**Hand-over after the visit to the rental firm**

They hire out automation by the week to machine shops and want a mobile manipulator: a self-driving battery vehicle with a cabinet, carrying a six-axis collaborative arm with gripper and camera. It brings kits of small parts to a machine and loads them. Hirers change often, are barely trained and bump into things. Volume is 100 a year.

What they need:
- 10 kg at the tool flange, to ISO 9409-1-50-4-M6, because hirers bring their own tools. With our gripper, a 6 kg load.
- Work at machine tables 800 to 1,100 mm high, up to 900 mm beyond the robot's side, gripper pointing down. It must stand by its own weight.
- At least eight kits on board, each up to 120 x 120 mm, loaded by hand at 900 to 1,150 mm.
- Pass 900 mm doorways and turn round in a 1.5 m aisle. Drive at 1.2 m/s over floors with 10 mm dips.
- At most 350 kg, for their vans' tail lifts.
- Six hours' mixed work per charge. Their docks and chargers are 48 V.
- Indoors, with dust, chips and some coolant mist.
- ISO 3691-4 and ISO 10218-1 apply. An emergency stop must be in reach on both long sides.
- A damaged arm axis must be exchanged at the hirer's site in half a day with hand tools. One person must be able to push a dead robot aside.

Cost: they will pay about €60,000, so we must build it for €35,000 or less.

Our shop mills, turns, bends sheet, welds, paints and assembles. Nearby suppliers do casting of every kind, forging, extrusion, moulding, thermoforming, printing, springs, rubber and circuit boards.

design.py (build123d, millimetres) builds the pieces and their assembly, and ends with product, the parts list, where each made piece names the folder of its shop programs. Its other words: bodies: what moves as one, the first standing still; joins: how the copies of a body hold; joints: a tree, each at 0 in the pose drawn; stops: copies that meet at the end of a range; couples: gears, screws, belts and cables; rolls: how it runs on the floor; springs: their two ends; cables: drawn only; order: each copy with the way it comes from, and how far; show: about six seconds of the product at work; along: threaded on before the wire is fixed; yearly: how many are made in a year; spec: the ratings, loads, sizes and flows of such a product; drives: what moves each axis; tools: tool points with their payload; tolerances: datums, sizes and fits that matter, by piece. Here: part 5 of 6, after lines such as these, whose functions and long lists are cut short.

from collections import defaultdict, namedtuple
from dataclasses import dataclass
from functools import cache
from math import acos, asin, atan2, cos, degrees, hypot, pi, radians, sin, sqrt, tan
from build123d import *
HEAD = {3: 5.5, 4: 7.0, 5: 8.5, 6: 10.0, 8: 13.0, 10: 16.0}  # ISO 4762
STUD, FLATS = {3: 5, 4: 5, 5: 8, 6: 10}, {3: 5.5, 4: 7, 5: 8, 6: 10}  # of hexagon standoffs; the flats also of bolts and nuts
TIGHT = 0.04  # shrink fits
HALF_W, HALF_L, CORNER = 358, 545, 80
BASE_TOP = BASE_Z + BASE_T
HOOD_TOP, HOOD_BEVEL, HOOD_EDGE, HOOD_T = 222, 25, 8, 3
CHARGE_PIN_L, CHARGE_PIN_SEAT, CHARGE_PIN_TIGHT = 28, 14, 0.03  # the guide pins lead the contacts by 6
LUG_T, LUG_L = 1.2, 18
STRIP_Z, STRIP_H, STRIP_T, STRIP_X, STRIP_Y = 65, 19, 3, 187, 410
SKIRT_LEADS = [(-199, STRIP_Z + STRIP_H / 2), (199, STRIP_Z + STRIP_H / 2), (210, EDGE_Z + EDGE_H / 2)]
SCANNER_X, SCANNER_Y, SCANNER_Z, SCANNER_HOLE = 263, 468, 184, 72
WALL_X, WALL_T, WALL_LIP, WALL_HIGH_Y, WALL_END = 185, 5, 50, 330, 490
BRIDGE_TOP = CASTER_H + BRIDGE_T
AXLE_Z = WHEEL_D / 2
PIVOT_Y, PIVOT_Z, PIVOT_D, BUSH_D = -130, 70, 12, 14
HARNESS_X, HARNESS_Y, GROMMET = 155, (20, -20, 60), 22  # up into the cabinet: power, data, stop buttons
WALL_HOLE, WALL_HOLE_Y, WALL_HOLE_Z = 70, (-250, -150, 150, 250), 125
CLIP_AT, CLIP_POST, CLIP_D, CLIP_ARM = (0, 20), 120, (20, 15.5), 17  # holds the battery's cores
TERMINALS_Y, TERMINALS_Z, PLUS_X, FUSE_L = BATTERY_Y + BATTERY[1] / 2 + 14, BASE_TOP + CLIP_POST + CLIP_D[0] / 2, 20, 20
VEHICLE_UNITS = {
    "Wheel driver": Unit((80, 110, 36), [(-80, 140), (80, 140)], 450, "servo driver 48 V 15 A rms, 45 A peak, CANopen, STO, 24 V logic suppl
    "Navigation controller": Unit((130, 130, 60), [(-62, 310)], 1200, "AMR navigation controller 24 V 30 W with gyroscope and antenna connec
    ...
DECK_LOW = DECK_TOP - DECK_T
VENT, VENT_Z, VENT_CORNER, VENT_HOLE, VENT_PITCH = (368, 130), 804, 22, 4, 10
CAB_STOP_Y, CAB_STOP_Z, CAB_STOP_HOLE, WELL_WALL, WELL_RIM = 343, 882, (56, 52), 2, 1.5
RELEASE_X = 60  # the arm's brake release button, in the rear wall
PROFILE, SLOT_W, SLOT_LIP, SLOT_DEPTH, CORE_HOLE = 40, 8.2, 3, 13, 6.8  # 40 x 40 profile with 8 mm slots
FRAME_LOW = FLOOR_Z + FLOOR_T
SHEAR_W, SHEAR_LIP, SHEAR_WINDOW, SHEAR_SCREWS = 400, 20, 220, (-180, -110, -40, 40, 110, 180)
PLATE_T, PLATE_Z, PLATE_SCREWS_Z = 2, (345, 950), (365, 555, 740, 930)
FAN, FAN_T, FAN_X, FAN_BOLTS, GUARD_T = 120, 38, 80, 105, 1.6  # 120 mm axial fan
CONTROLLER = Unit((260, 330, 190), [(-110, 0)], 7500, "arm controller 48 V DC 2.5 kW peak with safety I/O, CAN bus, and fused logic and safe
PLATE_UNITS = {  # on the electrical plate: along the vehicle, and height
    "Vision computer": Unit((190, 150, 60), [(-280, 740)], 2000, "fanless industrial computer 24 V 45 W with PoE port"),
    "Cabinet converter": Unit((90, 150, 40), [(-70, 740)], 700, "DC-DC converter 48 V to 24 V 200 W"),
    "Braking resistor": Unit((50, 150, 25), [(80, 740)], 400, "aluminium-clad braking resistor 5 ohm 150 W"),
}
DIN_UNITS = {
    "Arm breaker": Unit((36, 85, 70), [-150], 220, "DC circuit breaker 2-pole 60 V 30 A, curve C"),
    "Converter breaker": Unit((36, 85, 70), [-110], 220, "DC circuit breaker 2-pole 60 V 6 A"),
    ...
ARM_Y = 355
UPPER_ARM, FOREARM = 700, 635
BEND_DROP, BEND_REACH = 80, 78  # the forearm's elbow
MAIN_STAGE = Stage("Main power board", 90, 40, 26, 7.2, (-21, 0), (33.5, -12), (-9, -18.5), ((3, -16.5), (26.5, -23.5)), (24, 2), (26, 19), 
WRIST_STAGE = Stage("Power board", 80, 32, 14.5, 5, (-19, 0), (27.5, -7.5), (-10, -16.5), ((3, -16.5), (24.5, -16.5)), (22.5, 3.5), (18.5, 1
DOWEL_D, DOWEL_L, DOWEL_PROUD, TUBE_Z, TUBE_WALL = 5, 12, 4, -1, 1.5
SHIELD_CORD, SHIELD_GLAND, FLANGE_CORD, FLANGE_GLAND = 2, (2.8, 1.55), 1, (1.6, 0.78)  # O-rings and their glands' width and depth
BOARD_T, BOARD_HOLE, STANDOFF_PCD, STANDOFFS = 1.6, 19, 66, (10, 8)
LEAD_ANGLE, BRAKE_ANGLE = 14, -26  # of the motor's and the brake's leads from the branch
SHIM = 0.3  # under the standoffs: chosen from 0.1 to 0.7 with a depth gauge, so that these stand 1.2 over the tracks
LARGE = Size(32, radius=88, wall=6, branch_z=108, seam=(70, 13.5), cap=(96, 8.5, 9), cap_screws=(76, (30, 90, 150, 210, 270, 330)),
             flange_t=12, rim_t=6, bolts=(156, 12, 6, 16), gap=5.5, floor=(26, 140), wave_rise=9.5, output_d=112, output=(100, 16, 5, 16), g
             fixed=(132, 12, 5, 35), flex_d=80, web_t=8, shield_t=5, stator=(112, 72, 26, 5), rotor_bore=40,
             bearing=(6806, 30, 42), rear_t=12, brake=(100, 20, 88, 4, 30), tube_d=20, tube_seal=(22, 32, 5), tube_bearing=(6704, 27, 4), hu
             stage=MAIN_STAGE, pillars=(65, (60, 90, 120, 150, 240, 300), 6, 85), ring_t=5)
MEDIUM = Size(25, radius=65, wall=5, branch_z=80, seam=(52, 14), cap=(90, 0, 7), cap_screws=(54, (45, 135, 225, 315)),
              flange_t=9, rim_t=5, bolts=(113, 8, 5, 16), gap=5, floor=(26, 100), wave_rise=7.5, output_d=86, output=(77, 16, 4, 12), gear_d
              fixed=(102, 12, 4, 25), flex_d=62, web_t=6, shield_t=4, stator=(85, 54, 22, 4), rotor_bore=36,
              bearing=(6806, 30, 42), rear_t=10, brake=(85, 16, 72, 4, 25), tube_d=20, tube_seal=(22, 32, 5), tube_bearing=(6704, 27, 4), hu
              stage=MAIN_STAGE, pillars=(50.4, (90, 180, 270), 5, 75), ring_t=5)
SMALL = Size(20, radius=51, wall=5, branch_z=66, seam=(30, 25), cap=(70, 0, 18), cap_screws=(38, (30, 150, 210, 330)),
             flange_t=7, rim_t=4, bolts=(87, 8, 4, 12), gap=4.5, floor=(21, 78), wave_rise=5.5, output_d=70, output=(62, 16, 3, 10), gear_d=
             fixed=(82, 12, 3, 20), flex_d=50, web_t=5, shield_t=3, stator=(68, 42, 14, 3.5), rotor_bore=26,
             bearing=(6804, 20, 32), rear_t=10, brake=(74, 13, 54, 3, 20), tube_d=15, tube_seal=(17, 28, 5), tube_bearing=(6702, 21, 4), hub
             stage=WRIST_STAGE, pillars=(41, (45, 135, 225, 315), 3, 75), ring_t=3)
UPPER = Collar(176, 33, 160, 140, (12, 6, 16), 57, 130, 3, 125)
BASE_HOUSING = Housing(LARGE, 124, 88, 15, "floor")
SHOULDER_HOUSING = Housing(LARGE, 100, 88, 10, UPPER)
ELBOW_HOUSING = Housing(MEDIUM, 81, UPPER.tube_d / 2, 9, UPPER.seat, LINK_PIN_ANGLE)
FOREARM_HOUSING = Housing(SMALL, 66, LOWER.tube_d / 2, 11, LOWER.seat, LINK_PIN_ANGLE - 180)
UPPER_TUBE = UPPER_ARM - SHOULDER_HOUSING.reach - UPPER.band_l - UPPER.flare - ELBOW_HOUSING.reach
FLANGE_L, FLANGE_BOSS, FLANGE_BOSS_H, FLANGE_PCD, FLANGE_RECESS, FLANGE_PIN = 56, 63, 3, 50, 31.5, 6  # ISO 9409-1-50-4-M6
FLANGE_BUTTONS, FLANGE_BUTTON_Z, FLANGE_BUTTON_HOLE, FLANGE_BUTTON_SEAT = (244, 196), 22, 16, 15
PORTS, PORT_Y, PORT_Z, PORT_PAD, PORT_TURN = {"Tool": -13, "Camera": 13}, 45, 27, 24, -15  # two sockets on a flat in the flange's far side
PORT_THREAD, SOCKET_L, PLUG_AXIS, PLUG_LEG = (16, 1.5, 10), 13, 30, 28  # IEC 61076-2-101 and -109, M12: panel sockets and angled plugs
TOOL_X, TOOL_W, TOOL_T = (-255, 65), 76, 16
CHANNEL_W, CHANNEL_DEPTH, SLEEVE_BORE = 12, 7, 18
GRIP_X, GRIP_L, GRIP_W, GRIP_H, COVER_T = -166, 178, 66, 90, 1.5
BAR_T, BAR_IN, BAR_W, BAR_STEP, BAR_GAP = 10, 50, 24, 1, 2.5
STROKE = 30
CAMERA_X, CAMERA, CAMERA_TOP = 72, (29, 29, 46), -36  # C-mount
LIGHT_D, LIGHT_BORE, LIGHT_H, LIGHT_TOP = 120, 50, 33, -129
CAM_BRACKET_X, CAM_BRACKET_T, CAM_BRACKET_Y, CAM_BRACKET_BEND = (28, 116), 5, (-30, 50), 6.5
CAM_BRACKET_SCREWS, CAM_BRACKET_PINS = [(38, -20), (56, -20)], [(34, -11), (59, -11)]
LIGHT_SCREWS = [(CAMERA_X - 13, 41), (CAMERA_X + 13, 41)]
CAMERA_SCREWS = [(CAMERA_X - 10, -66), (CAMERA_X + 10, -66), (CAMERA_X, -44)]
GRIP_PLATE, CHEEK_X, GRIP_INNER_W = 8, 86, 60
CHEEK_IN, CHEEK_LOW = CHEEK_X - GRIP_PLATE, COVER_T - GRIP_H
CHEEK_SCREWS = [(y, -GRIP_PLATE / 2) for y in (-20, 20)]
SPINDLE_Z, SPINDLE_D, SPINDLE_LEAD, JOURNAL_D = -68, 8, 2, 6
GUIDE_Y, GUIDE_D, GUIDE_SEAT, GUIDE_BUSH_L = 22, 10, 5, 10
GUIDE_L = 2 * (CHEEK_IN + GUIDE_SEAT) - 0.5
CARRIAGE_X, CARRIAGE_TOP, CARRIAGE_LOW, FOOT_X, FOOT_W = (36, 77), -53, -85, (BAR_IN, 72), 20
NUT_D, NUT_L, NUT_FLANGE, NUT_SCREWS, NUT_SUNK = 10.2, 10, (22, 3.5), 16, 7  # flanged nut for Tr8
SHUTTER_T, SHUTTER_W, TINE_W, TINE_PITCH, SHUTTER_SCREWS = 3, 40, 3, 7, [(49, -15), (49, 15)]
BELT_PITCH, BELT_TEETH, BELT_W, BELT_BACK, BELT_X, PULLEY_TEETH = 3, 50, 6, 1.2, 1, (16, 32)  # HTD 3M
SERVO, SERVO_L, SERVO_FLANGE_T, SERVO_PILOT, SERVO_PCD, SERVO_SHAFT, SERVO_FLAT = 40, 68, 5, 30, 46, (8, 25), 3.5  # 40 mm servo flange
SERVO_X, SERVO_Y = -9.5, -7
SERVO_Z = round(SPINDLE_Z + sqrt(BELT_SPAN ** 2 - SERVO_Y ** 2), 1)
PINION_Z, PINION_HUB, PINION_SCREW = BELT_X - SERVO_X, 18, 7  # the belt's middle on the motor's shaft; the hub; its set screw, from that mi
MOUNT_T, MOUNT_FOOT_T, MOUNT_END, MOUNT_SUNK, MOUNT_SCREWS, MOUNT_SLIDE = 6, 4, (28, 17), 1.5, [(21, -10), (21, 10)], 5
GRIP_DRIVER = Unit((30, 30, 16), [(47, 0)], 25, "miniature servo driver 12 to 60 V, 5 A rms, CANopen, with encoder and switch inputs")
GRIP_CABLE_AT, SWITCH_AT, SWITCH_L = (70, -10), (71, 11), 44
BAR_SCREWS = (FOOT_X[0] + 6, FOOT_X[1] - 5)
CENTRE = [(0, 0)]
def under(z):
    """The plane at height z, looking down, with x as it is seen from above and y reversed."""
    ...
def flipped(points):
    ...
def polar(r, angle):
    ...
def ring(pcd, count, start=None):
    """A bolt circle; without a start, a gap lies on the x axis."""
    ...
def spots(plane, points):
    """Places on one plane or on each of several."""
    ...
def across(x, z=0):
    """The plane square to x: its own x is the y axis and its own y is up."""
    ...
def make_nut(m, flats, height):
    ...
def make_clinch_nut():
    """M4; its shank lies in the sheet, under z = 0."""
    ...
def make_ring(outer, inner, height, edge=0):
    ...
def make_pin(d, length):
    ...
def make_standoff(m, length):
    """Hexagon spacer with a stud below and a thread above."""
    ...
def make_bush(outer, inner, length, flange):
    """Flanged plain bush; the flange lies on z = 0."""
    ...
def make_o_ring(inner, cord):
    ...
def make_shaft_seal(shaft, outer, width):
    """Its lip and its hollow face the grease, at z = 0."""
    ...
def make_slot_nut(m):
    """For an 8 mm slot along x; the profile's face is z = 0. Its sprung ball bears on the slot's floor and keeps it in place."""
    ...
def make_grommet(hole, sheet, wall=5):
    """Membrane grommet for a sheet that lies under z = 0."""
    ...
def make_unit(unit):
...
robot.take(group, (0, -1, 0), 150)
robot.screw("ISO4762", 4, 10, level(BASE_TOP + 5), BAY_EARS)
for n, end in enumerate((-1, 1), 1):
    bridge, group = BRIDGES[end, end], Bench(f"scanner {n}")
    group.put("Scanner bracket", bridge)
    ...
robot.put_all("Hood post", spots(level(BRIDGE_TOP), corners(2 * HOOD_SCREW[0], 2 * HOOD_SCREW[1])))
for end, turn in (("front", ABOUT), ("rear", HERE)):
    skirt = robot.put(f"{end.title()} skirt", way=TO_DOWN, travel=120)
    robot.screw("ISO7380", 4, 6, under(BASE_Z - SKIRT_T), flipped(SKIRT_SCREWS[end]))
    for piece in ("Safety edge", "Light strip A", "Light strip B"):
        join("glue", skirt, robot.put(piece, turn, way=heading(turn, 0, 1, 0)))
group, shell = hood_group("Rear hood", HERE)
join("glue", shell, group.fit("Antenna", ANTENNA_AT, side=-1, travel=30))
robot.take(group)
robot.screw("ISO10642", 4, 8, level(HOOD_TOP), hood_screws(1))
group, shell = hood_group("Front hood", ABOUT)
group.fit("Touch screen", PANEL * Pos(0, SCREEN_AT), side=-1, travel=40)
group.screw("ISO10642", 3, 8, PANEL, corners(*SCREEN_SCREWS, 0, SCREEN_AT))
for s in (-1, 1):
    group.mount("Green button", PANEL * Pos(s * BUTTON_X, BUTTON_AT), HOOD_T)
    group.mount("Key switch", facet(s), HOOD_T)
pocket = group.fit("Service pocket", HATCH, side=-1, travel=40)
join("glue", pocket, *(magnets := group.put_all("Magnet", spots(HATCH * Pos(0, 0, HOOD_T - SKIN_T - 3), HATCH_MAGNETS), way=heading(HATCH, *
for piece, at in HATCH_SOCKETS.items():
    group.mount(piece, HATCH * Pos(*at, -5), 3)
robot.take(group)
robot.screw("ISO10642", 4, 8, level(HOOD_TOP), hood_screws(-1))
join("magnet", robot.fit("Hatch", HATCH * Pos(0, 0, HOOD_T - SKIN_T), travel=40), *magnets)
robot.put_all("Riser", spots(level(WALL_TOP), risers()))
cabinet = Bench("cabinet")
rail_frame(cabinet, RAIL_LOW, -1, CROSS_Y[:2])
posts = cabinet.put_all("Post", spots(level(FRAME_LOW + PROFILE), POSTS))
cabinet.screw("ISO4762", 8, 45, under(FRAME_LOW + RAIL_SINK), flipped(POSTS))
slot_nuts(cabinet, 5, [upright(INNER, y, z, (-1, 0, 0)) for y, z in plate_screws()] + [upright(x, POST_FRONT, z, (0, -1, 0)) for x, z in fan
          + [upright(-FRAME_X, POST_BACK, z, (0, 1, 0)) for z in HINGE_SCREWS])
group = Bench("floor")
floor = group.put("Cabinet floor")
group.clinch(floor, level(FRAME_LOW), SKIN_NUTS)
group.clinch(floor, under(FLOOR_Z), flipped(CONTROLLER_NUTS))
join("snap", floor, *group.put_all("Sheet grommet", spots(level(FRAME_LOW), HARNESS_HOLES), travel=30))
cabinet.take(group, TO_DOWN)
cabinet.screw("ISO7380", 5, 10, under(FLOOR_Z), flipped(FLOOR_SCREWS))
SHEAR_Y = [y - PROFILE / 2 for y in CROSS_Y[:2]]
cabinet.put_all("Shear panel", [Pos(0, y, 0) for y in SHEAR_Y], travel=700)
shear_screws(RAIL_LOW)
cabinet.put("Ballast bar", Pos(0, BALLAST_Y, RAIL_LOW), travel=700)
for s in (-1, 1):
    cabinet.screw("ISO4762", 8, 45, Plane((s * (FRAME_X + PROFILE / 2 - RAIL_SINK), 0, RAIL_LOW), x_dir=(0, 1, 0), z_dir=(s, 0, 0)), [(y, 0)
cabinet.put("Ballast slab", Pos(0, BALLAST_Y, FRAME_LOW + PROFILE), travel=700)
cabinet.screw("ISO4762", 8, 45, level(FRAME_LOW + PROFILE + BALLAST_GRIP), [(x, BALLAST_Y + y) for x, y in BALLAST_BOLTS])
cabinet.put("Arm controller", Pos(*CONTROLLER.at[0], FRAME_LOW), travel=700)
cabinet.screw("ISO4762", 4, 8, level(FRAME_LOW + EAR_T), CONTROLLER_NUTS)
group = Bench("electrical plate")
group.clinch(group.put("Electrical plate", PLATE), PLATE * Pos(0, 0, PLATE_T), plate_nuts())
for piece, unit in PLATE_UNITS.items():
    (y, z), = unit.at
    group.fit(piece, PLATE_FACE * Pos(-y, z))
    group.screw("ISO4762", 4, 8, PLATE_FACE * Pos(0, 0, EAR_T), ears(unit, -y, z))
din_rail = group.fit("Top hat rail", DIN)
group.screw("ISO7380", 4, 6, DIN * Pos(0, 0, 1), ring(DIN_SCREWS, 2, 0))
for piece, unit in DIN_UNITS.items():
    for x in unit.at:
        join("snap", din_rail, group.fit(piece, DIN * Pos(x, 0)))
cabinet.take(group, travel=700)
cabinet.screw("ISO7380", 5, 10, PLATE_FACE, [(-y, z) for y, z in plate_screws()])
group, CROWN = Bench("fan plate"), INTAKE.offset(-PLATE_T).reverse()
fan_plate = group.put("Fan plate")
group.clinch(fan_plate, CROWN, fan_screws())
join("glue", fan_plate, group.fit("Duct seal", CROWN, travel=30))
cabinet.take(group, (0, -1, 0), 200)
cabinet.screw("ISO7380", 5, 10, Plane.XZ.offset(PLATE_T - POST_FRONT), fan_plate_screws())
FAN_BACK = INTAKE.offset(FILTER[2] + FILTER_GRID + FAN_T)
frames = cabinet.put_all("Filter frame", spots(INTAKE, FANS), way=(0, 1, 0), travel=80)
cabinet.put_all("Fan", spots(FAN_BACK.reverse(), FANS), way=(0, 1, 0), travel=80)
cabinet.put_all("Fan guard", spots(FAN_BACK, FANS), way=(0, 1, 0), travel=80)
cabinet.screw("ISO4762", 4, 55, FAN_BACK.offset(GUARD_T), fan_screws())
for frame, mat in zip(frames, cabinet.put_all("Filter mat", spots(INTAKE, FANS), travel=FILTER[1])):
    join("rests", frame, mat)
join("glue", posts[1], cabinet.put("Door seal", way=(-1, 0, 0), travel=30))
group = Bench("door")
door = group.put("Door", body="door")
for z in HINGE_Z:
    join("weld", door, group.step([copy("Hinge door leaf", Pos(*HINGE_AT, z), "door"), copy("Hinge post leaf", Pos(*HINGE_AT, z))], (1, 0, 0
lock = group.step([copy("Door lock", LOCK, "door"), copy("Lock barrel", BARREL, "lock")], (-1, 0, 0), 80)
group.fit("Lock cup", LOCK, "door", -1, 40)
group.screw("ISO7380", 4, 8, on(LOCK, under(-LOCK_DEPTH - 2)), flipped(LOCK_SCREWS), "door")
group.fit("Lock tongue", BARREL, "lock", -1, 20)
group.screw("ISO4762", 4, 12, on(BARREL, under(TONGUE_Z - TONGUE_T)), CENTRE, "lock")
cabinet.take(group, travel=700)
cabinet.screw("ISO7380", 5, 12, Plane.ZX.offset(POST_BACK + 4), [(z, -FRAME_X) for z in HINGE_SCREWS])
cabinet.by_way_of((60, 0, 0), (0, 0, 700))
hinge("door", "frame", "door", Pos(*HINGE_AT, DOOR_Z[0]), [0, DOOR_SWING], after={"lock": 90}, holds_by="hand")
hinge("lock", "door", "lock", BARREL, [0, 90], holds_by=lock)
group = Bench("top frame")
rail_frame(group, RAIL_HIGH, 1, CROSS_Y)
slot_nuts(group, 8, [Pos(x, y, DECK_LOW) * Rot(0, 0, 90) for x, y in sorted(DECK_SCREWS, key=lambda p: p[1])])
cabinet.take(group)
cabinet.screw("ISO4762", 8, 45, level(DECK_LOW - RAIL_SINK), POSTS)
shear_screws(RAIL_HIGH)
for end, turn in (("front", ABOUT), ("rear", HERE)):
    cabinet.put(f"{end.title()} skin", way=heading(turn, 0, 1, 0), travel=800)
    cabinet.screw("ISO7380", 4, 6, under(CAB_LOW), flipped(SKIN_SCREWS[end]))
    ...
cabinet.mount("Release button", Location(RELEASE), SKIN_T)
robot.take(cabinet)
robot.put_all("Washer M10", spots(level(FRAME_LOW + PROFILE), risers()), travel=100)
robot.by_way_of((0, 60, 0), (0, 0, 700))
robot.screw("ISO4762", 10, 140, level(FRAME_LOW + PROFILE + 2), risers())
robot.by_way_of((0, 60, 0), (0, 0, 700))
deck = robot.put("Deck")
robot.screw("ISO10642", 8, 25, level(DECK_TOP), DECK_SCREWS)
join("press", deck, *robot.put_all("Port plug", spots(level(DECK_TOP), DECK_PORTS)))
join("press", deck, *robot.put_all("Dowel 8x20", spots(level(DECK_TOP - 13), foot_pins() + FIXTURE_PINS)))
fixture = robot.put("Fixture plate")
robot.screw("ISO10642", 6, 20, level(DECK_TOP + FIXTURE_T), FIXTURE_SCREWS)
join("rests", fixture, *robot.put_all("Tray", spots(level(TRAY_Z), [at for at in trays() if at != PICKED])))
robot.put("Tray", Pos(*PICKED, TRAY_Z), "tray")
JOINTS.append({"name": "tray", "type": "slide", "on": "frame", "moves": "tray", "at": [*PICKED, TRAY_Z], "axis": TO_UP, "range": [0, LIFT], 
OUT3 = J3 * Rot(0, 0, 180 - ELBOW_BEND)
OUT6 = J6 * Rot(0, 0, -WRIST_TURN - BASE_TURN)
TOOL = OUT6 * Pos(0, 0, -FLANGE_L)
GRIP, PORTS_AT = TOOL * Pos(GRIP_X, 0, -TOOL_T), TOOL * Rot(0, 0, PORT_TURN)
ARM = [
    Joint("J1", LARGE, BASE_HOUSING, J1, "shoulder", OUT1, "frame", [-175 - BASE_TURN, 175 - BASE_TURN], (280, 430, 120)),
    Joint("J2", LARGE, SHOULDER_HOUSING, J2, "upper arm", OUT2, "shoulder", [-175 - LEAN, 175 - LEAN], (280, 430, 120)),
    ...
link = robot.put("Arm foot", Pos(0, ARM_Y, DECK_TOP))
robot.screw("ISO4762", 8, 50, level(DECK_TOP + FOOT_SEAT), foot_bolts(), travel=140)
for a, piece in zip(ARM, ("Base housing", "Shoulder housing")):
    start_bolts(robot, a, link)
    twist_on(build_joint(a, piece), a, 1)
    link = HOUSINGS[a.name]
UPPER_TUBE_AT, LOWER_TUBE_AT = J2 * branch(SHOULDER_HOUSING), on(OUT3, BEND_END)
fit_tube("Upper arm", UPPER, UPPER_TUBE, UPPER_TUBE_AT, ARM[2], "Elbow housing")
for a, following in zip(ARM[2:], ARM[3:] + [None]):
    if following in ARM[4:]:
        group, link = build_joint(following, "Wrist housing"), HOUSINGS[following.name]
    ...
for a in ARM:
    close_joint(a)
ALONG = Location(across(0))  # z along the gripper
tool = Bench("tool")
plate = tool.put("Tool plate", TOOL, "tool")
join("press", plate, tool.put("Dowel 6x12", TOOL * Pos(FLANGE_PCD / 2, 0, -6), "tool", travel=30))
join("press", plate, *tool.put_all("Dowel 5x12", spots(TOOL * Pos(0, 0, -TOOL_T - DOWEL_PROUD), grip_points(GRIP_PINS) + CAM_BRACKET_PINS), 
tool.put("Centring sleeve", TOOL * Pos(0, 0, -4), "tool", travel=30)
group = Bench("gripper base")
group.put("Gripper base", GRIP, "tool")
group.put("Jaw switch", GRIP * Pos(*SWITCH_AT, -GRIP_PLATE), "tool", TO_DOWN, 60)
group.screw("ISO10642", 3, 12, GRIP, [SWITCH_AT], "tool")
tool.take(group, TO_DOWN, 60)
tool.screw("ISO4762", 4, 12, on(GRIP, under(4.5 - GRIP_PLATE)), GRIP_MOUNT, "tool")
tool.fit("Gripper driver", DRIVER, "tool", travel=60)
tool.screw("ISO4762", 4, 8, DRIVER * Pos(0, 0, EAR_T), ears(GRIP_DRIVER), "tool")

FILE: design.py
SPINDLE, MOTOR = GRIP * ALONG * Pos(0, SPINDLE_Z), GRIP * ALONG * Pos(SERVO_Y, SERVO_Z, SERVO_X)
group = Bench("gripper drive")
group.put("Motor mount", GRIP, "tool")
motor = group.step([copy("Gripper motor", MOTOR, "tool"), copy("Gripper motor shaft", MOTOR, "gripper motor")], heading(MOTOR, *TO_DOWN), 40)
group.screw("ISO4762", 4, 10, on(MOTOR, under(-SERVO_FLANGE_T)), ring(SERVO_PCD, 4), "tool", 80)
pinion = group.fit("Motor pulley", MOTOR * Pos(0, 0, PINION_Z), "gripper motor", travel=50)
group.screw("ISO4026", 3, 5, on(MOTOR, across(SERVO_FLAT + 5, PINION_Z + PINION_SCREW)), CENTRE, "gripper motor")
loop = SPINDLE * Pos(0, 0, BELT_X) * Rot(0, 0, degrees(atan2(SERVO_Z - SPINDLE_Z, SERVO_Y)))
belt = group.put("Gripper belt", loop, "tool", heading(loop, 1, 0, 0), 10)
group.by_way_of(heading(loop, 0, 0, 40))  # its wider part passes the pulley's flange
tool.take(group, TO_DOWN, 100)
tool.screw("ISO4762", 4, 10, on(GRIP, under(MOUNT_SUNK - GRIP_PLATE - MOUNT_FOOT_T)), MOUNT_SCREWS, "tool")
group = Bench("spindle")
spindle = group.put("Jaw spindle", SPINDLE, "spindle")
group.put("Spindle key", SPINDLE, "spindle", heading(SPINDLE, 1, 0, 0), 20)
join("glue", spindle, pulley := group.fit("Spindle pulley", SPINDLE, "spindle", travel=100))  # retaining compound, against fretting at the key
tool.take(group, heading(SPINDLE, *TO_UP), 200)
JAWS, nuts = {"right jaw": GRIP, "left jaw": GRIP * ABOUT}, []
for jaw, side in JAWS.items():
    group, nut = Bench(jaw), on(side, nut_seat())
    carriage = group.put("Jaw carriage", side, jaw)
    for x, end in ((CARRIAGE_X[0], -1), (CARRIAGE_X[1] - GUIDE_BUSH_L, 1)):
        join("press", carriage, *group.put_all("Guide bush", spots(on(side, across(x)), GUIDES), jaw, heading(side, end, 0, 0), 20))
    nuts.append(group.fit("Spindle nut", nut, jaw, travel=40))
    group.screw("ISO4762", 3, 8, nut * Pos(0, 0, NUT_FLANGE[1]), ring(NUT_SCREWS, 4), jaw)
    tool.take(group, heading(side, 1, 0, 0), 60)
tool.put_all("Guide bar", spots(GRIP * ALONG * Pos(0, 0, -GUIDE_L / 2), GUIDES), "tool", heading(GRIP, 1, 0, 0), 200)
for jaw, side in JAWS.items():
    group = Bench(f"{jaw} cheek")
    join("press", group.put("Gripper cheek", side, "tool"), group.fit("Spindle bush", side * ALONG * Pos(0, SPINDLE_Z, CHEEK_IN) * FLIP, "tool", travel=20))
    tool.take(group, heading(side, 1, 0, 0), 40)
    tool.screw("ISO10642", 3, 16, on(side, across(CHEEK_X)), CHEEK_SCREWS, "tool")
    tool.put("Jaw shutter", side, jaw, TO_DOWN, 30)
    tool.screw("ISO10642", 3, 8, on(side, under(CARRIAGE_LOW - SHUTTER_T)), SHUTTER_SCREWS, jaw)
    JOINTS.append({"name": jaw, "type": "slide", "on": "tool", "moves": jaw, "at": point(side, sum(CARRIAGE_X) / 2, 0, SPINDLE_Z), "axis": heading(side, -1, 0, 0), "range": [0, STROKE]})
hinge("spindle", "tool", "spindle", SPINDLE)
hinge("gripper motor", "tool", "gripper motor", MOTOR)
COUPLES += [{"follows": "spindle", "drive": "right jaw", "ratio": 360 / SPINDLE_LEAD, "between": [spindle, nuts[0]], "unit": True},
            {"follows": "left jaw", "drive": "spindle", "ratio": SPINDLE_LEAD / 360, "between": [nuts[1], spindle], "unit": True},
            {"follows": "gripper motor", "drive": "spindle", "between": [pinion, pulley], "belt": belt}]
# 150 N at each fork asks 0.49 N m of the spindle, with the friction of bushes and threads; the belt brings 0.61. 3000 rpm give 50 mm/s.
DRIVES.append({"joint": "right jaw", "by": motor, "rated": 300, "peak": 400, "speed": 50})  # one motor moves both jaws, each with half of this force
tool.put("Gripper cover", GRIP, "tool", TO_DOWN, 120)
tool.screw("ISO7380", 3, 6, on(GRIP, under(-GRIP_H)), cover_screws(), "tool")
for jaw, side in JAWS.items():
    group, top = Bench(f"{jaw} fingers"), -GRIP_H - BAR_GAP
    group.put("Finger bar", side, jaw)
    group.put_all("Finger", spots(side * Pos(0, 0, top - BAR_T + BAR_STEP), finger_points()), jaw, TO_DOWN, 40)
    group.screw("ISO10642", 4, 16, side * Pos(0, 0, top), finger_points(), jaw)
    tool.take(group, TO_DOWN, 40)
    tool.screw("ISO4762", 4, 12, on(side, under(top - BAR_T + 4.5)), [(x, 0) for x in BAR_SCREWS], jaw)
robot.take(tool, TO_DOWN, 60)
robot.screw("ISO4762", 6, 16, on(TOOL, under(7 - TOOL_T)), ring(FLANGE_PCD, 4), "tool")

camera = Bench("camera")
camera.put("Camera bracket", TOOL, "tool")
camera.put("Camera", TOOL * Pos(CAMERA_X, 0, CAMERA_TOP), "tool", (0, -1, 0), 80)
camera.screw("ISO4762", 3, 10, on(TOOL, Plane.ZX.offset(CAMERA[1] / 2 + CAM_BRACKET_T)), [(z, x) for x, z in CAMERA_SCREWS], "tool")
camera.put("Lens", TOOL * Pos(CAMERA_X, 0, CAMERA_TOP - CAMERA[2]), "tool", TO_DOWN, 80)
robot.take(camera, TO_DOWN, 60)
robot.screw("ISO4762", 4, 12, on(TOOL, under(-TOOL_T - CAM_BRACKET_T)), flipped(CAM_BRACKET_SCREWS), "tool")
robot.put("Ring light", TOOL * Pos(CAMERA_X, 0, LIGHT_TOP), "tool", TO_DOWN, 60)
robot.screw("ISO4762", 4, 12, TOOL * Pos(0, 0, LIGHT_TOP + CAM_BRACKET_T), LIGHT_SCREWS, "tool")
for use, seat in zip(PORTS, flange_ports()):
    robot.fit(f"{use} plug", on(OUT6, seat), "tool", travel=30)


# ================================================================ cables
CABLES = []
RED, BLACK, GREEN, ORANGE, BLUE, YELLOW, SLATE = (f"{colour} rubber" for colour in ("#c0281e", "black", "#2e8b3e", "#e07818", "#2a56b8", "#d8c020", "grey"))


def way(*points, frame=HERE, body="frame"):
    return [(body, Vector(*point(frame, *p))) for p in points]


def cable(d, finish, stops):
    """A cable through corners, which it rounds at a little over three diameters."""
    through = []
    for k, (body, here) in enumerate(stops):
        come = (here - stops[k - 1][1] if k else stops[1][1] - here).normalized()
        go = (stops[k + 1][1] - here).normalized() if k < len(stops) - 1 else come
        run = 3.1 * d * tan(radians(come.get_angle(go)) / 2)
        for at, toward in [(here - come * run, come), (here + go * run, go)] if run > 1 else [(here, (come + go).normalized())]:
            stop = [body, [round(v, 2) for v in at], [round(v, 3) for v in toward]]
            if not through or (at - Vector(*through[-1][1])).dot(toward) > 1.5:
                through.append(stop)
            elif k == len(stops) - 1:
                through[-1] = stop
    CABLES.append({"d": d, "finish": finish, "through": through})


def pair(d, stops):
    """Two single cores side by side, which end level with each other."""
    shifts = [Vector(d, d, d) * 0.36] * len(stops)
    for end, before in ((0, 1), (-1, -2)):
        along = (stops[end][1] - stops[before][1]).normalized()
        shifts[end] = shifts[end] - along * shifts[end].dot(along)
    for finish, s in ((RED, 1), (BLACK, -1)):
        cable(d, finish, [(body, at + shift * s) for (body, at), shift in zip(stops, shifts)])


def plug(piece, x, out, n=0):
    """From a unit's row of sockets straight out, to this far from what it stands on."""
    unit = {**VEHICLE_UNITS, **PLATE_UNITS, **DIN_UNITS, "Arm controller": CONTROLLER}[piece]
    _, l, h = unit.size
    y, top = (-0.39 * l, 0.65 * h) if piece in DIN_UNITS else (11 - l / 2, h)
    return way((x, y, top), (x, y, out), frame=PLACES[piece][n])


def lead(d, finish, start, *via, end):
    """A sheathed cable, or without a finish a pair of cores."""
    stops = start + way(*via) + end[::-1]
    cable(d, finish, stops) if finish else pair(d, stops)


def back_of(piece, n, length, out):
    return way((0, 0, -length), (0, 0, -length - out), frame=PLACES[piece][n])


# ---------------------------------------------------------------- in the vehicle
def up_to(piece, x, z, n=0):
    return plug(piece, x, z - BASE_TOP, n)


LOOMS = defaultdict(int)


def loom(d, finish, start, side, controller, x):
    """Joins the loom along a side wall and follows it to a controller."""
    k, end = LOOMS[side, start[-1][1].Y > 0], 1 if start[-1][1].Y > 0 else -1
    LOOMS[side, end > 0] += 1
    lane, z = side * (172 - 6 * (k % 5)), 166 + 6 * (k // 5) + 3 * (k % 2)
    socket = up_to(controller, x, z)
    lead(d, finish, start, (lane, end * min(abs(start[-1][1].Y) - 28, 445), z), (lane, socket[0][1].Y + end * (26 + 6 * (k % 5)), z), end=socket)


def from_battery(x, y, start=0):
    return way((x, TERMINALS_Y + start, TERMINALS_Z), (x, y, TERMINALS_Z))


CORE_16, CORE_6, CORE_4, CORE_2_5 = 7.5, 5, 4.2, 3  # single cores of so many square millimetres
for finish, x, start in ((RED, 4, FUSE_L), (BLACK, -4, 0)):
    y = WALL_HOLE_Y[2] - x
    lead(CORE_16, finish, from_battery(x, 80 - x / 2, start), (130 + x / 2, y, WALL_HOLE_Z), (243 + x, y, WALL_HOLE_Z), end=up_to("Fuse block", x - 22, WALL_HOLE_Z))
lead(3, BLACK, back_of("Key switch", 1, 28, 12), (150, -440, 181), (150, -10, 181), end=from_battery(35, -10))
lead(4, BLUE, from_battery(-30, 200), end=up_to("Navigation controller", 28, 168))
lead(3, SLATE, up_to("Navigation controller", 14, 138), (100, 246, 138), (205, 246, 138), end=up_to("Fuse block", 30, 138))
lead(CORE_4, None, up_to("Fuse block", -8, 146), (205, 236, 144), (-150, 236, 144), end=up_to("Contactor", 8, 144))
lead(CORE_4, None, up_to("Contactor", -8, 126), end=up_to("Contactor", 8, 126, 1))
for n, (side, s) in enumerate((("left", -1), ("right", 1))):
    lead(CORE_4, None, up_to("Contactor", -2 - 8 * n, 124 + 9 * n, 1), (-225, 160 - 9 * n, 124 + 9 * n), (s * 80 - 40, 160 - 9 * n, 124 + 9 * n), end=up_to("Wheel driver", -8, 124 + 9 * n, n))
    for d, finish, x, z in ((7, ORANGE, s * 22, 152), (5, GREEN, s * 6, 146)):  # phases and brake; encoder
        cable(d, finish, up_to("Wheel driver", x, z, n) + way((0, 34, -212 + abs(x)), (0, z - AXLE_Z, -212 + abs(x)), frame=GEARMOTORS[side], body=f"{side} rocker")[::-1])
    lead(4, YELLOW, up_to("Safety controller", -34 + 6 * n, 120 + 6 * n), end=up_to("Wheel driver", -s * 26, 120 + 6 * n, n))
    lead(4, BLUE, up_to("Navigation controller", 44 + 6 * n, 112), end=up_to("Wheel driver", -s * 18, 112, n))
    lead(3, YELLOW, up_to("Safety controller", -22 + 5 * n, 134 - 4 * n), (20, 272 + 4 * n, 134 - 4 * n), (-215, 272 + 4 * n, 134 - 4 * n), end=up_to("Contactor", 16, 134 - 4 * n, n))
    lead(4, RED, up_to("Vehicle converter", -20 + 8 * n, 110 + 6 * n), (215, -255, 110 + 6 * n), (172, -255, 116 + 6 * n), (172, -80, 134 + 5 * n), (172, 60, 134 + 5 * n), (150, 200, 118 + 5 * n),
         end=up_to(("Navigation controller", "Safety controller")[n], 56 - 20 * n, 118 + 5 * n))
    lug = way((LUG_L, 0, 3), (70 - 6 * n, 0, 3), frame=PLACES["Ring lug"][1 - n])
    lead(CORE_6, (BLACK, RED)[n], lug, (156 + 7 * n, -440 - 6 * n, 152), (156 + 7 * n, 200, 152), (156 + 7 * n, 262 - 8 * n, 130), (215, 262 - 8 * n, 130),
         end=up_to("Fuse block", 24 - 8 * n, 130))
lead(4, RED, up_to("Fuse block", 4, 104), (225, 250, 104), (163, 250, 104), (163, 60, 134), (163, -80, 134), (163, -243, 124), (215, -243, 124), end=up_to("Vehicle converter", 10, 124))
lead(4, BLUE, up_to("Navigation controller", 38, 126), end=up_to("Safety controller", -39, 126))

for n, end in enumerate((-1, 1)):
    turn = HERE if end > 0 else ABOUT
    for finish, y, controller, x in ((YELLOW, SCANNER_Y + 10, "Safety controller", -12 + 6 * n), (BLUE, SCANNER_Y + 2, "Navigation controller", -18 + 8 * n)):
        loom(5, finish, way((SCANNER_X - 32.5, y, SCANNER_Z + 8), (SCANNER_X - 75, y, SCANNER_Z + 8), frame=turn), end, controller, x)
    for k, (x, z) in enumerate(SKIRT_LEADS):
        start = way((x, HALF_L, z), (x, HALF_L - 24, z), (0.8 * x, HALF_L - 40, z + 30), (0.8 * x, HALF_L - 68, 140 + 6 * k), frame=turn)
        loom(2, None, start, end if x > 0 else -end, *(("Safety controller", 4 * n) if z < STRIP_Z else ("Navigation controller", -56 + 4 * k + 8 * n)))
    loom(2, None, back_of("Green button", n, 30, 14), end, "Safety controller", 8 + 4 * n)
loom(2, None, back_of("Key switch", 0, 28, 12), -1, "Safety controller", 16)
lead(3, BLACK, back_of("Antenna", 0, 6, 20), (0, 400, 160), end=up_to("Navigation controller", 8, 160))
loom(5, BLUE, back_of("Touch screen", 0, HOOD_T + 10, 22), -1, "Navigation controller", -36)
loom(5, BLUE, back_of("Service socket", 0, 26, 110), -1, "Navigation controller", -28)
lead(CORE_2_5, None, back_of("Charging inlet", 0, 26, 160), (-160, -330, 154), (-160, 242, 154), (140, 242, 116), (215, 242, 116), end=up_to("Fuse block", -2, 116))
loom(3, SLATE, back_of("Charging inlet", 0, 26, 150), -1, "Wheel driver", -26)
for n, side in enumerate((-1, 1)):
    loom(4, YELLOW, back_of("Stop button", n, 36, 95), side, "Safety controller", 25 - 5 * n)
loom(3, SLATE, way((5, 0, -28), (5, 0, -46), frame=PLACES["Key switch"][0]), -1, "Wheel driver", -32)
lead(3, RED, up_to("Vehicle converter", -28, 102), (212, -260, 102), (154, -260, 108), (154, -80, 134), (154, 60, 134), end=up_to("Wheel driver", 32, 134, 1))
lead(4, RED, up_to("Wheel driver", -33, 96, 1), end=up_to("Wheel driver", 33, 96))


# ---------------------------------------------------------------- in the cabinet
def harness(lane, y, low, top):
    """Under the side wall's lip, and up through its grommet and the floor's."""
    return (lane, y, low), (HARNESS_X, y, low), (HARNESS_X, y, top)


lead(CORE_6, None, up_to("Fuse block", 10, 134), (240, 160, 134), (150, 150, 152), (118, 90, 190), *harness(118, HARNESS_Y[0], 190, 450), end=plug("Arm breaker", 9, 150))
lead(5, BLUE, up_to("Navigation controller", 20, 180), *harness(80, HARNESS_Y[1] - 2.6, 184, 440), end=plug("Network switch", -6, 110))
lead(5, YELLOW, up_to("Safety controller", 31, 186), *harness(100, HARNESS_Y[1] + 2.6, 190, 560), end=plug("Arm controller", 110, 560 - FRAME_LOW))
lead(CORE_4, None, plug("Arm breaker", -9, 190), (60, -100, 590), end=plug("Arm controller", 90, 590 - FRAME_LOW))
lead(CORE_4, None, plug("Arm breaker", 0, 84), end=plug("Converter breaker", -9, 84))
lead(4, RED, plug("Converter breaker", 9, 100), end=plug("Cabinet converter", -20, 100))
lead(4, RED, plug("Cabinet converter", 20, 90), end=plug("Terminal block", -28, 90))
for k, (piece, x) in enumerate((("Vision computer", -60), ("Network switch", -12), ("Light controller", -12))):
    lead(3, RED, plug("Terminal block", -16 + 8 * k, 86 + 6 * k), end=plug(piece, x, 86 + 6 * k))
lead(5, BLUE, plug("Network switch", 0, 120), end=plug("Vision computer", -30, 120))
lead(5, BLUE, plug("Network switch", 7, 200), end=plug("Arm controller", 70, 610 - FRAME_LOW))
lead(3, SLATE, plug("Light controller", 10, 106), end=plug("Vision computer", 0, 106))
lead(5, RED, plug("Braking resistor", 0, 160), end=plug("Arm controller", 50, 680 - FRAME_LOW))
for n, (x, y) in enumerate(((SHEAR_W / 2 + 20, SHEAR_Y[0] + 60), (-SHEAR_W / 2 - 20, SHEAR_Y[1] - 60))):
    lead(4, YELLOW, up_to("Safety controller", 28 + 12 * n, 196), *harness(103 + 12 * n, HARNESS_Y[2] + 5 * n - 2.5, 196, 860), (x, y, CAB_STOP_Z),
         end=back_of("Stop button", 2 + n, 36, 64))
lead(3, SLATE, back_of("Release button", 0, 30, 30), (RELEASE_X, SHEAR_Y[1] - 40, VENT_Z), end=plug("Arm controller", -60, 660 - FRAME_LOW))
for s in (-1, 1):
    y = FAN_BACK.origin.Y - FAN_T / 2
    lead(2, None, way((s * (FAN_X - FAN / 2), y, VENT_Z)), (s * 2, y, VENT_Z), (s * 2, SHEAR_Y[0] + 20, VENT_Z), end=plug("Terminal block", 20 + 4 * s, 130))

# ---------------------------------------------------------------- in the arm
# Up to five cables run side by side through each cable tube, and pass the motor on the side of the branch.
Core = namedtuple("Core", "d finish lane kind pole")
LANE, SIGNAL_H, COUPLER_H, COUPLER_L = 2.1, 9, 7, 16
BUS, WRIST_BUS = ([Core(d, RED, (-1, 1), "bus", 1), Core(d, BLACK, (-1, -1), "bus", -1)] for d in (CORE_4, CORE_2_5))
SIGNAL_CORE, TOOL_CORE = Core(3.4, GREEN, (1, -1), "signal", 0), Core(3, RED, (-1, 1), "tool", 0)
CAMERA_CORE, LIGHT_CORE = Core(4, SLATE, (1, 1), "coupler", -1), Core(2, YELLOW, (0, 2.2), "coupler", 1)


def lane(core):
    return core.lane[0] * LANE, core.lane[1] * LANE


def socket(j, core, outer):
    """Where a cable leaves its plug on a power board, toward the flat or toward the hole."""
    stage, top = j.stage, j.power_z + BOARD_T
    if core.kind == "coupler":
        return stage.coupler[0] + (outer - 0.5) * COUPLER_L, stage.coupler[1] + 1.5 * core.pole, top + COUPLER_H
    if core.kind != "bus":
        return *(stage.signal[outer] if core.kind == "signal" else stage.branch), top + SIGNAL_H
    plugs = WRIST_STAGE if core in WRIST_BUS else MAIN_STAGE
    x, y = stage.outer if outer else stage.inner if plugs is stage else stage.branch
    return x, y + core.pole * plugs.pitch / 2, top + plugs.wires


def up_the_tube(a, core):
    """From the driven link to the power board; the cores twist along the tube, and on through the link to the next joint's grommet."""
    end = socket(a.size, core, False)
    return way((*lane(core), -a.size.rim_t), frame=a.out, body=a.driven) + way((*lane(core), a.size.control_z), (*lane(core), end[2]), end, frame=a.frame, body=a.held)


def down_the_side(a, core):
    """From the power board to the middle of the branch."""
    j, (x, y), start = a.size, lane(core), socket(a.size, core, True)
    side = min((j.case_d / 2 + j.bore) / 2, j.case_d / 2 + 8) + x
    return way(start, (side, 0.55 * start[1], start[2]), (side, -y, j.branch_z + x), frame=a.frame, body=a.held)


def along_link(frame, body, length, core):
    """Lies slack in a link's tube."""
    (x, y), sag = lane(core), 12 + 4 * core.lane[1]
    return way((x, y, 20), (x + sag, 3 * y, length / 2), (x, -y, length), frame=frame, body=body)


def port(core):
    return PORTS["Camera" if core is CAMERA_CORE else "Tool"] + lane(core)[0]

def legs(core):
    """The core's way to each of the six boards, and from the last to its socket in the tool flange."""
    (x, y), j1, j2, j3, j4, j5, j6 = lane(core), *ARM
    elbow = way((x, y, x - BEND_DROP), frame=OUT3, body="forearm")
    return [way((x, ARM_Y + y, DECK_LOW - 2 * PROFILE)) + up_the_tube(j1, core),
            down_the_side(j1, core) + up_the_tube(j2, core),
            down_the_side(j2, core) + along_link(UPPER_TUBE_AT, "upper arm", UPPER_ARM - SHOULDER_HOUSING.reach - ELBOW_HOUSING.reach, core) + down_the_side(j3, core)[::-1],
            up_the_tube(j3, core)[::-1] + elbow + along_link(LOWER_TUBE_AT, "forearm", FOREARM - BEND_REACH - FOREARM_HOUSING.reach, core) + down_the_side(j4, core)[::-1],
            up_the_tube(j4, core)[::-1] + down_the_side(j5, core)[::-1],
            up_the_tube(j5, core)[::-1] + down_the_side(j6, core)[::-1],
            up_the_tube(j6, core)[::-1] + way((x, y, PORT_Z + y), (port(core), 20, PORT_Z + y), (port(core), PORT_Y - PORT_THREAD[2], PORT_Z + y), frame=PORTS_AT, body="tool")]


def through_arm(core, start, z, count):
    """One length from the cabinet to J1, and one from each joint to the next."""
    (x, y), (first, *others) = lane(core), legs(core)[:count]
    for stops in (start + way((x, ARM_Y + y, z)) + first, *others):
        cable(core.d, core.finish, stops)


def from_tool_plug(core, z, *beyond):
    """Down from the plug's leg, and along behind the tool plate."""
    x, y = port(core), PORT_Y + PLUG_AXIS + lane(core)[1] / 2
    cable(core.d, core.finish, way((x, y, PORT_Z - PLUG_LEG), (x, y, z), frame=PORTS_AT, body="tool") + way(*beyond, frame=TOOL, body="tool"))


def to_driver(x, z, *before):
    """In the gripper, up into the driver's row of sockets."""
    (_, l, h), middle = GRIP_DRIVER.size, GRIP_DRIVER.at[0][0]
    return *before, (middle + x, l / 2 - 11, z), (middle + x, l / 2 - 11, -GRIP_PLATE - h)


for k, (core, count) in enumerate(zip((*BUS, SIGNAL_CORE), (3, 3, 7))):
    through_arm(core, plug("Arm controller", 8 * k, 700 + 5 * k - FRAME_LOW), 780 + 5 * k, count)
through_arm(CAMERA_CORE, plug("Vision computer", -80, 150), 800, 7)
through_arm(LIGHT_CORE, plug("Light controller", 0, 170), 800, 7)
for core, stops in [(core, leg) for core in WRIST_BUS for leg in legs(core)[3:6]] + [(TOOL_CORE, legs(TOOL_CORE)[6])]:
    cable(core.d, core.finish, stops)
RUN_Z = CHANNEL_DEPTH / 2 - TOOL_T
for core, x in ((TOOL_CORE, 1), (SIGNAL_CORE, 5)):
    hole, y = GRIP_CABLE_AT[0] + lane(core)[0], GRIP_CABLE_AT[1]
    inside = to_driver(x, -40, (hole, TOOL_W / 2 + 16, CHANNEL_DEPTH / 2), (hole, y, CHANNEL_DEPTH / 2), (hole, y, -40))
    from_tool_plug(core, RUN_Z, *[(GRIP_X + u, v, w - TOOL_T) for u, v, w in inside])
from_tool_plug(CAMERA_CORE, RUN_Z - 2, (CAMERA_X, TOOL_W / 2 + 12, RUN_Z - 2), (CAMERA_X, 0, RUN_Z - 2), (CAMERA_X, 0, CAMERA_TOP))
from_tool_plug(LIGHT_CORE, -8, (CAMERA_X, TOOL_W / 2 + 8, -8), (CAMERA_X, 25, -8), (CAMERA_X, 25, LIGHT_TOP + 18), (CAMERA_X, 55, LIGHT_TOP + 18), (CAMERA_X, 55, LIGHT_TOP))
for finish, start, x, z in ((ORANGE, SERVO_X - 30, -9, SERVO_Z - 5), (GREEN, SERVO_X - 58, -4, SERVO_Z)):  # phases; encoder
    cable(3, finish, way(*to_driver(x, -38, (start, SERVO_Y + SERVO / 2, z), (start, 24, z), (16, 24, z - 3)), frame=GRIP, body="tool"))
cable(2, SLATE, way(*to_driver(9, -34, (SWITCH_AT[0] - 6, SWITCH_AT[1], -34)), frame=GRIP, body="tool"))

for a in ARM:
    j, top = a.size, a.size.power_z + BOARD_T
    for d, finish, angle, r, z, out, end in ((j.lead_d, ORANGE, LEAD_ANGLE, j.stator[0] / 2 - 3, lead_hole(j)[0].origin.Z, 4 * j.lead_d, (*j.stage.motor, top + j.stage.wires)),
                                             (2, BLUE, BRAKE_ANGLE, j.brake[0] / 2, j.brake_top - 4, 6.5, (*j.stage.brake, top + SIGNAL_H + 1))):
        cable(d, finish, way((*polar(r, angle), z), (*polar(r + out, angle), z), (*polar(r + out, angle), end[2]), end, frame=a.frame, body=a.held))
for angle, at in zip(FLANGE_BUTTONS, ((-0.6, -1.6), (-1.5, -0.7))):
    core = Core(1.8, BLACK, at, "tool", 0)
    inside = way((*polar(SMALL.radius - 14, angle), FLANGE_BUTTON_Z), (*polar(7, angle), FLANGE_BUTTON_Z), (*polar(7, angle), FLANGE_BUTTON_Z + 12), frame=TOOL, body="tool")
    cable(core.d, core.finish, inside + up_the_tube(ARM[5], core))

if __name__ == "__main__":
    assembly = Compound(children=[
        *copies("Base plate", make_base_plate()),  # Base plate
        *copies("Side wall", make_side_wall()),  # Side wall
        *copies("Weld nut M10", make_nut(10, 17, 8)),  # Weld nut M10
        *copies("Battery hook", make_battery_hook()),  # Battery hook
        *copies("Caster bridge", make_caster_bridge()),  # Caster bridge
        *copies("Wall grommet", make_grommet(GROMMET, WALL_T)),  # Wall grommet
        *copies("Edge grommet", make_grommet(WALL_HOLE, WALL_T, 3)),  # Edge grommet
        *copies("Cable hanger", make_cable_hanger()),  # Cable hanger
        *copies("Caster plate", make_caster_plate()),  # Caster plate
        *copies("Caster fork", make_caster_fork()),  # Caster fork
        *copies("Caster wheel", make_caster_wheel()),  # Caster wheel
        *copies("Pivot block", make_pivot_block()),  # Pivot block
        *copies("Spring post", make_spring_post()),  # Spring post
        *copies("Rocker", make_rocker()),  # Rocker
        *copies("Pivot bush", make_bush(BUSH_D + TIGHT, PIVOT_D, 12, 20)),  # Pivot bush
        *copies("Pivot screw", make_pivot_screw()),  # Pivot screw
        *copies("Lock nut M10", make_nut(10, HEAD[10], 11.4)),  # Lock nut M10
        *copies("Rocker spring", make_rocker_spring()),  # Rocker spring
        *copies("Spring cap", make_spring_cap()),  # Spring cap
        *copies("Wheel gearmotor", make_gearmotor()),  # Wheel gearmotor
        *copies("Gearmotor output", make_gearmotor_output()),  # Gearmotor output
        *copies("Drive wheel", make_drive_wheel()),  # Drive wheel
        *copies("Battery", make_battery()),  # Battery
        *copies("Battery fuse", make_battery_fuse()),  # Battery fuse
        *copies("Clip post", make_standoff(4, CLIP_POST)),  # Clip post
        *copies("Cable clip", make_cable_clip()),  # Cable clip
        *copies("Bulkhead", make_bulkhead()),  # Bulkhead
        *copies("Wheel driver", make_unit(VEHICLE_UNITS["Wheel driver"])),  # Wheel driver
        *copies("Navigation controller", make_unit(VEHICLE_UNITS["Navigation controller"])),  # Navigation controller
        *copies("Safety controller", make_unit(VEHICLE_UNITS["Safety controller"])),  # Safety controller
        *copies("Vehicle converter", make_unit(VEHICLE_UNITS["Vehicle converter"])),  # Vehicle converter
        *copies("Contactor", make_unit(VEHICLE_UNITS["Contactor"])),  # Contactor
        *copies("Fuse block", make_unit(VEHICLE_UNITS["Fuse block"])),  # Fuse block
        *copies("Charging bay", make_charging_bay()),  # Charging bay
        *copies("Contact block", make_contact_block()),  # Contact block
        *copies("Charging contact", make_charging_contact()),  # Charging contact
        *copies("Washer M6", make_ring(12, 6.4, 1.6)),  # Washer M6
        *copies("Wave washer M6", make_ring(12, 6.4, 0.5)),  # Wave washer M6
        *copies("Brass nut M6", make_nut(6, FLATS[6], 5.2)),  # Brass nut M6
        *copies("Ring lug", make_ring_lug()),  # Ring lug
        *copies("Lock nut M6", make_nut(6, FLATS[6], 7)),  # Lock nut M6
        *copies("Dowel 8x28", make_pin(8, CHARGE_PIN_L)),  # Dowel 8x28
        *copies("Scanner bracket", make_scanner_bracket()),  # Scanner bracket
        *copies("Laser scanner", make_scanner()),  # Laser scanner
        *copies("Scanner window", make_scanner_window()),  # Scanner window
        *copies("Hood post", make_standoff(4, HOOD_TOP - HOOD_T - BRIDGE_TOP)),  # Hood post
        *copies("Front skirt", make_front_skirt()),  # Front skirt
        *copies("Safety edge", make_safety_edge()),  # Safety edge
        *copies("Light strip A", make_light_strip(1)),  # Light strip A
        *copies("Light strip B", make_light_strip(-1)),  # Light strip B
        *copies("Rear skirt", make_rear_skirt()),  # Rear skirt
        *copies("Rear hood", make_rear_hood()),  # Rear hood
        *copies("Stop cup", make_stop_cup()),  # Stop cup
        *copies("Stop button", make_stop_button()),  # Stop button
        *copies("Ring nut", make_ring_nut()),  # Ring nut
        *copies("Antenna", make_antenna()),  # Antenna
        *copies("Front hood", make_front_hood()),  # Front hood
        *copies("Touch screen", make_screen()),  # Touch screen
        *copies("Green button", make_operator(32, 13, 30)),  # Green button
        *copies("Key switch", make_key_switch()),  # Key switch
        *copies("Service pocket", make_service_pocket()),  # Service pocket
        *copies("Magnet", make_pin(8, 3)),  # Magnet
        *copies("Service socket", make_operator(28, 3, 26)),  # Service socket
        *copies("Charging inlet", make_operator(28, 3, 26)),  # Charging inlet
        *copies("Hatch", make_hatch()),  # Hatch
        *copies("Riser", make_riser()),  # Riser
        *copies("Cross rail", make_cross_rail()),  # Cross rail
        *copies("Slot nut M5", make_slot_nut(5)),  # Slot nut M5
        *copies("Side rail B", make_side_rail(-1)),  # Side rail B
        *copies("Side rail A", make_side_rail(1)),  # Side rail A
        *copies("Post", make_post()),  # Post
        *copies("Cabinet floor", make_floor()),  # Cabinet floor
        *copies("Clinch nut M4", make_clinch_nut()),  # Clinch nut M4
        *copies("Sheet grommet", make_grommet(GROMMET, PLATE_T)),  # Sheet grommet
        *copies("Shear panel", make_shear_panel()),  # Shear panel
        *copies("Ballast bar", make_ballast_bar()),  # Ballast bar
        *copies("Ballast slab", make_ballast_slab()),  # Ballast slab
        *copies("Arm controller", make_unit(CONTROLLER)),  # Arm controller
        *copies("Electrical plate", make_electrical_plate()),  # Electrical plate
        *copies("Vision computer", make_unit(PLATE_UNITS["Vision computer"])),  # Vision computer
        *copies("Cabinet converter", make_unit(PLATE_UNITS["Cabinet converter"])),  # Cabinet converter
        *copies("Braking resistor", make_unit(PLATE_UNITS["Braking resistor"])),  # Braking resistor
        *copies("Top hat rail", make_din_rail()),  # Top hat rail
        *copies("Arm breaker", make_din_unit(DIN_UNITS["Arm breaker"])),  # Arm breaker
        *copies("Converter breaker", make_din_unit(DIN_UNITS["Converter breaker"])),  # Converter breaker
        *copies("Terminal block", make_din_unit(DIN_UNITS["Terminal block"])),  # Terminal block
        *copies("Network switch", make_din_unit(DIN_UNITS["Network switch"])),  # Network switch
        *copies("Light controller", make_din_unit(DIN_UNITS["Light controller"])),  # Light controller
        *copies("Fan plate", make_fan_plate()),  # Fan plate
        *copies("Duct seal", make_duct_seal()),  # Duct seal
        *copies("Filter frame", make_filter_frame()),  # Filter frame
        *copies("Filter mat", make_filter_mat()),  # Filter mat
        *copies("Fan guard", make_fan_guard()),  # Fan guard
        *copies("Fan", make_fan()),  # Fan
        *copies("Door", make_door()),  # Door
        *copies("Door seal", make_door_seal()),  # Door seal
        *copies("Hinge door leaf", make_hinge_door_leaf()),  # Hinge door leaf
        *copies("Hinge post leaf", make_hinge_post_leaf()),  # Hinge post leaf
        *copies("Door lock", make_door_lock()),  # Door lock
        *copies("Lock barrel", make_lock_barrel()),  # Lock barrel
        *copies("Lock cup", make_lock_cup()),  # Lock cup
        *copies("Lock tongue", make_lock_tongue()),  # Lock tongue
        *copies("Slot nut M8", make_slot_nut(8)),  # Slot nut M8
        *copies("Front skin", make_front_skin()),  # Front skin
        *copies("Rear skin", make_rear_skin()),  # Rear skin
        *copies("Stop well", make_stop_well()),  # Stop well
        *copies("Well yoke", make_well_yoke()),  # Well yoke
        *copies("Release button", make_operator(29, 3, 30)),  # Release button
        *copies("Washer M10", make_ring(20, 10.5, 2)),  # Washer M10
        *copies("Deck", make_deck()),  # Deck
        *copies("Port plug", make_port_plug()),  # Port plug
        *copies("Dowel 8x20", make_pin(8, 20)),  # Dowel 8x20
        *copies("Fixture plate", make_fixture()),  # Fixture plate
        *copies("Tray", make_tray()),  # Tray
        *copies("Arm foot", make_foot()),  # Arm foot
        *copies("Circular spline 32", make_circular_spline(LARGE)),  # Circular spline 32
        *copies("Flexspline 32", make_flexspline(LARGE)),  # Flexspline 32
        *copies("Output flange 32", make_output_flange(LARGE)),  # Output flange 32
        *copies("Output O-ring 32", make_o_ring(LARGE.flange_seal, FLANGE_CORD)),  # Output O-ring 32
        *copies("Cable tube 32", make_cable_tube(LARGE)),  # Cable tube 32
        *copies("Dowel 5x12", make_pin(DOWEL_D, DOWEL_L)),  # Dowel 5x12
        *copies("Base housing", make_housing(BASE_HOUSING)),  # Base housing
        *copies("Seam ring 32", make_seam_ring(LARGE)),  # Seam ring 32
        *copies("Rotor shaft 32", make_rotor_shaft(LARGE)),  # Rotor shaft 32
        *copies("Motor rotor 32", make_rotor(LARGE)),  # Motor rotor 32
        *copies("Encoder hub 29", make_encoder_hub(LARGE)),  # Encoder hub 29
        *copies("Bearing 6704 inner ring", make_tube_bearing_inner(LARGE)),  # Bearing 6704 inner ring
        *copies("Bearing 6704 outer ring", make_tube_bearing_outer(LARGE)),  # Bearing 6704 outer ring
        *copies("Bearing 6806 inner ring", make_bearing_inner(LARGE)),  # Bearing 6806 inner ring
        *copies("Bearing 6806 outer ring", make_bearing_outer(LARGE)),  # Bearing 6806 outer ring
        *copies("Bearing shield 32", make_bearing_shield(LARGE)),  # Bearing shield 32
        *copies("Bearing retainer 42", make_bearing_retainer(LARGE)),  # Bearing retainer 42
        *copies("Shaft seal 35", make_shaft_seal(*LARGE.hub_seal)),  # Shaft seal 35
        *copies("Shaft seal 22", make_shaft_seal(*LARGE.tube_seal)),  # Shaft seal 22
        *copies("Shield O-ring 32", make_o_ring(LARGE.gear_pilot, SHIELD_CORD)),  # Shield O-ring 32
        *copies("Wave generator 32", make_wave_generator(LARGE)),  # Wave generator 32
        *copies("Motor case 32", make_motor_case(LARGE)),  # Motor case 32
        *copies("Wave spring 42", make_wave_spring(LARGE)),  # Wave spring 42
        *copies("Motor stator 32", make_stator(LARGE)),  # Motor stator 32
        *copies("Brake 32", make_brake(LARGE)),  # Brake 32
        *copies("Brake disc 32", make_brake_disc(LARGE)),  # Brake disc 32
        *copies("Motor encoder ring", make_motor_encoder()),  # Motor encoder ring
        *copies("Shim", make_ring(6, 3.1, SHIM)),  # Shim
        *copies("Joint encoder ring 20", make_joint_encoder(LARGE)),  # Joint encoder ring 20
        *copies("Standoff M3x10", make_standoff(3, 10)),  # Standoff M3x10
        *copies("Control board", make_drive_board()),  # Control board
        *copies("Standoff M3x8", make_standoff(3, 8)),  # Standoff M3x8
        *copies("Power board", make_drive_board()),  # Power board
        *copies("Main power board", make_drive_board(MAIN_STAGE)),  # Main power board
        *copies("Thermal pad", make_thermal_pad()),  # Thermal pad
        *copies("Cable grommet", make_grommet(BOARD_HOLE, BOARD_T, 4)),  # Cable grommet
        *copies("Standoff M6x85", make_standoff(*LARGE.pillars[2:])),  # Standoff M6x85
        *copies("Standoff M5x75", make_standoff(*MEDIUM.pillars[2:])),  # Standoff M5x75
        *copies("Standoff M3x75", make_standoff(*SMALL.pillars[2:])),  # Standoff M3x75
        *copies("Cap ring 32", make_cap_ring(LARGE)),  # Cap ring 32
        *copies("Cap gasket 32", make_cap_gasket(LARGE)),  # Cap gasket 32
        *copies("Joint cap 32", make_cap(LARGE)),  # Joint cap 32
        *copies("Shoulder housing", make_housing(SHOULDER_HOUSING)),  # Shoulder housing
        *copies("Upper arm collar", make_collar(UPPER)),  # Upper arm collar
        *copies("Upper arm band", make_band(UPPER)),  # Upper arm band
        *copies("Upper arm tube", make_tube(UPPER, UPPER_TUBE)),  # Upper arm tube
        *copies("Elbow housing", make_housing(ELBOW_HOUSING)),  # Elbow housing
        *copies("Seam ring 25", make_seam_ring(MEDIUM)),  # Seam ring 25
        *copies("Forearm elbow", make_elbow()),  # Forearm elbow
        *copies("Circular spline 25", make_circular_spline(MEDIUM)),  # Circular spline 25
        *copies("Flexspline 25", make_flexspline(MEDIUM)),  # Flexspline 25
        *copies("Output flange 25", make_output_flange(MEDIUM)),  # Output flange 25
        *copies("Output O-ring 25", make_o_ring(MEDIUM.flange_seal, FLANGE_CORD)),  # Output O-ring 25
        *copies("Cable tube 25", make_cable_tube(MEDIUM)),  # Cable tube 25
        *copies("Rotor shaft 25", make_rotor_shaft(MEDIUM)),  # Rotor shaft 25
        *copies("Motor rotor 25", make_rotor(MEDIUM)),  # Motor rotor 25
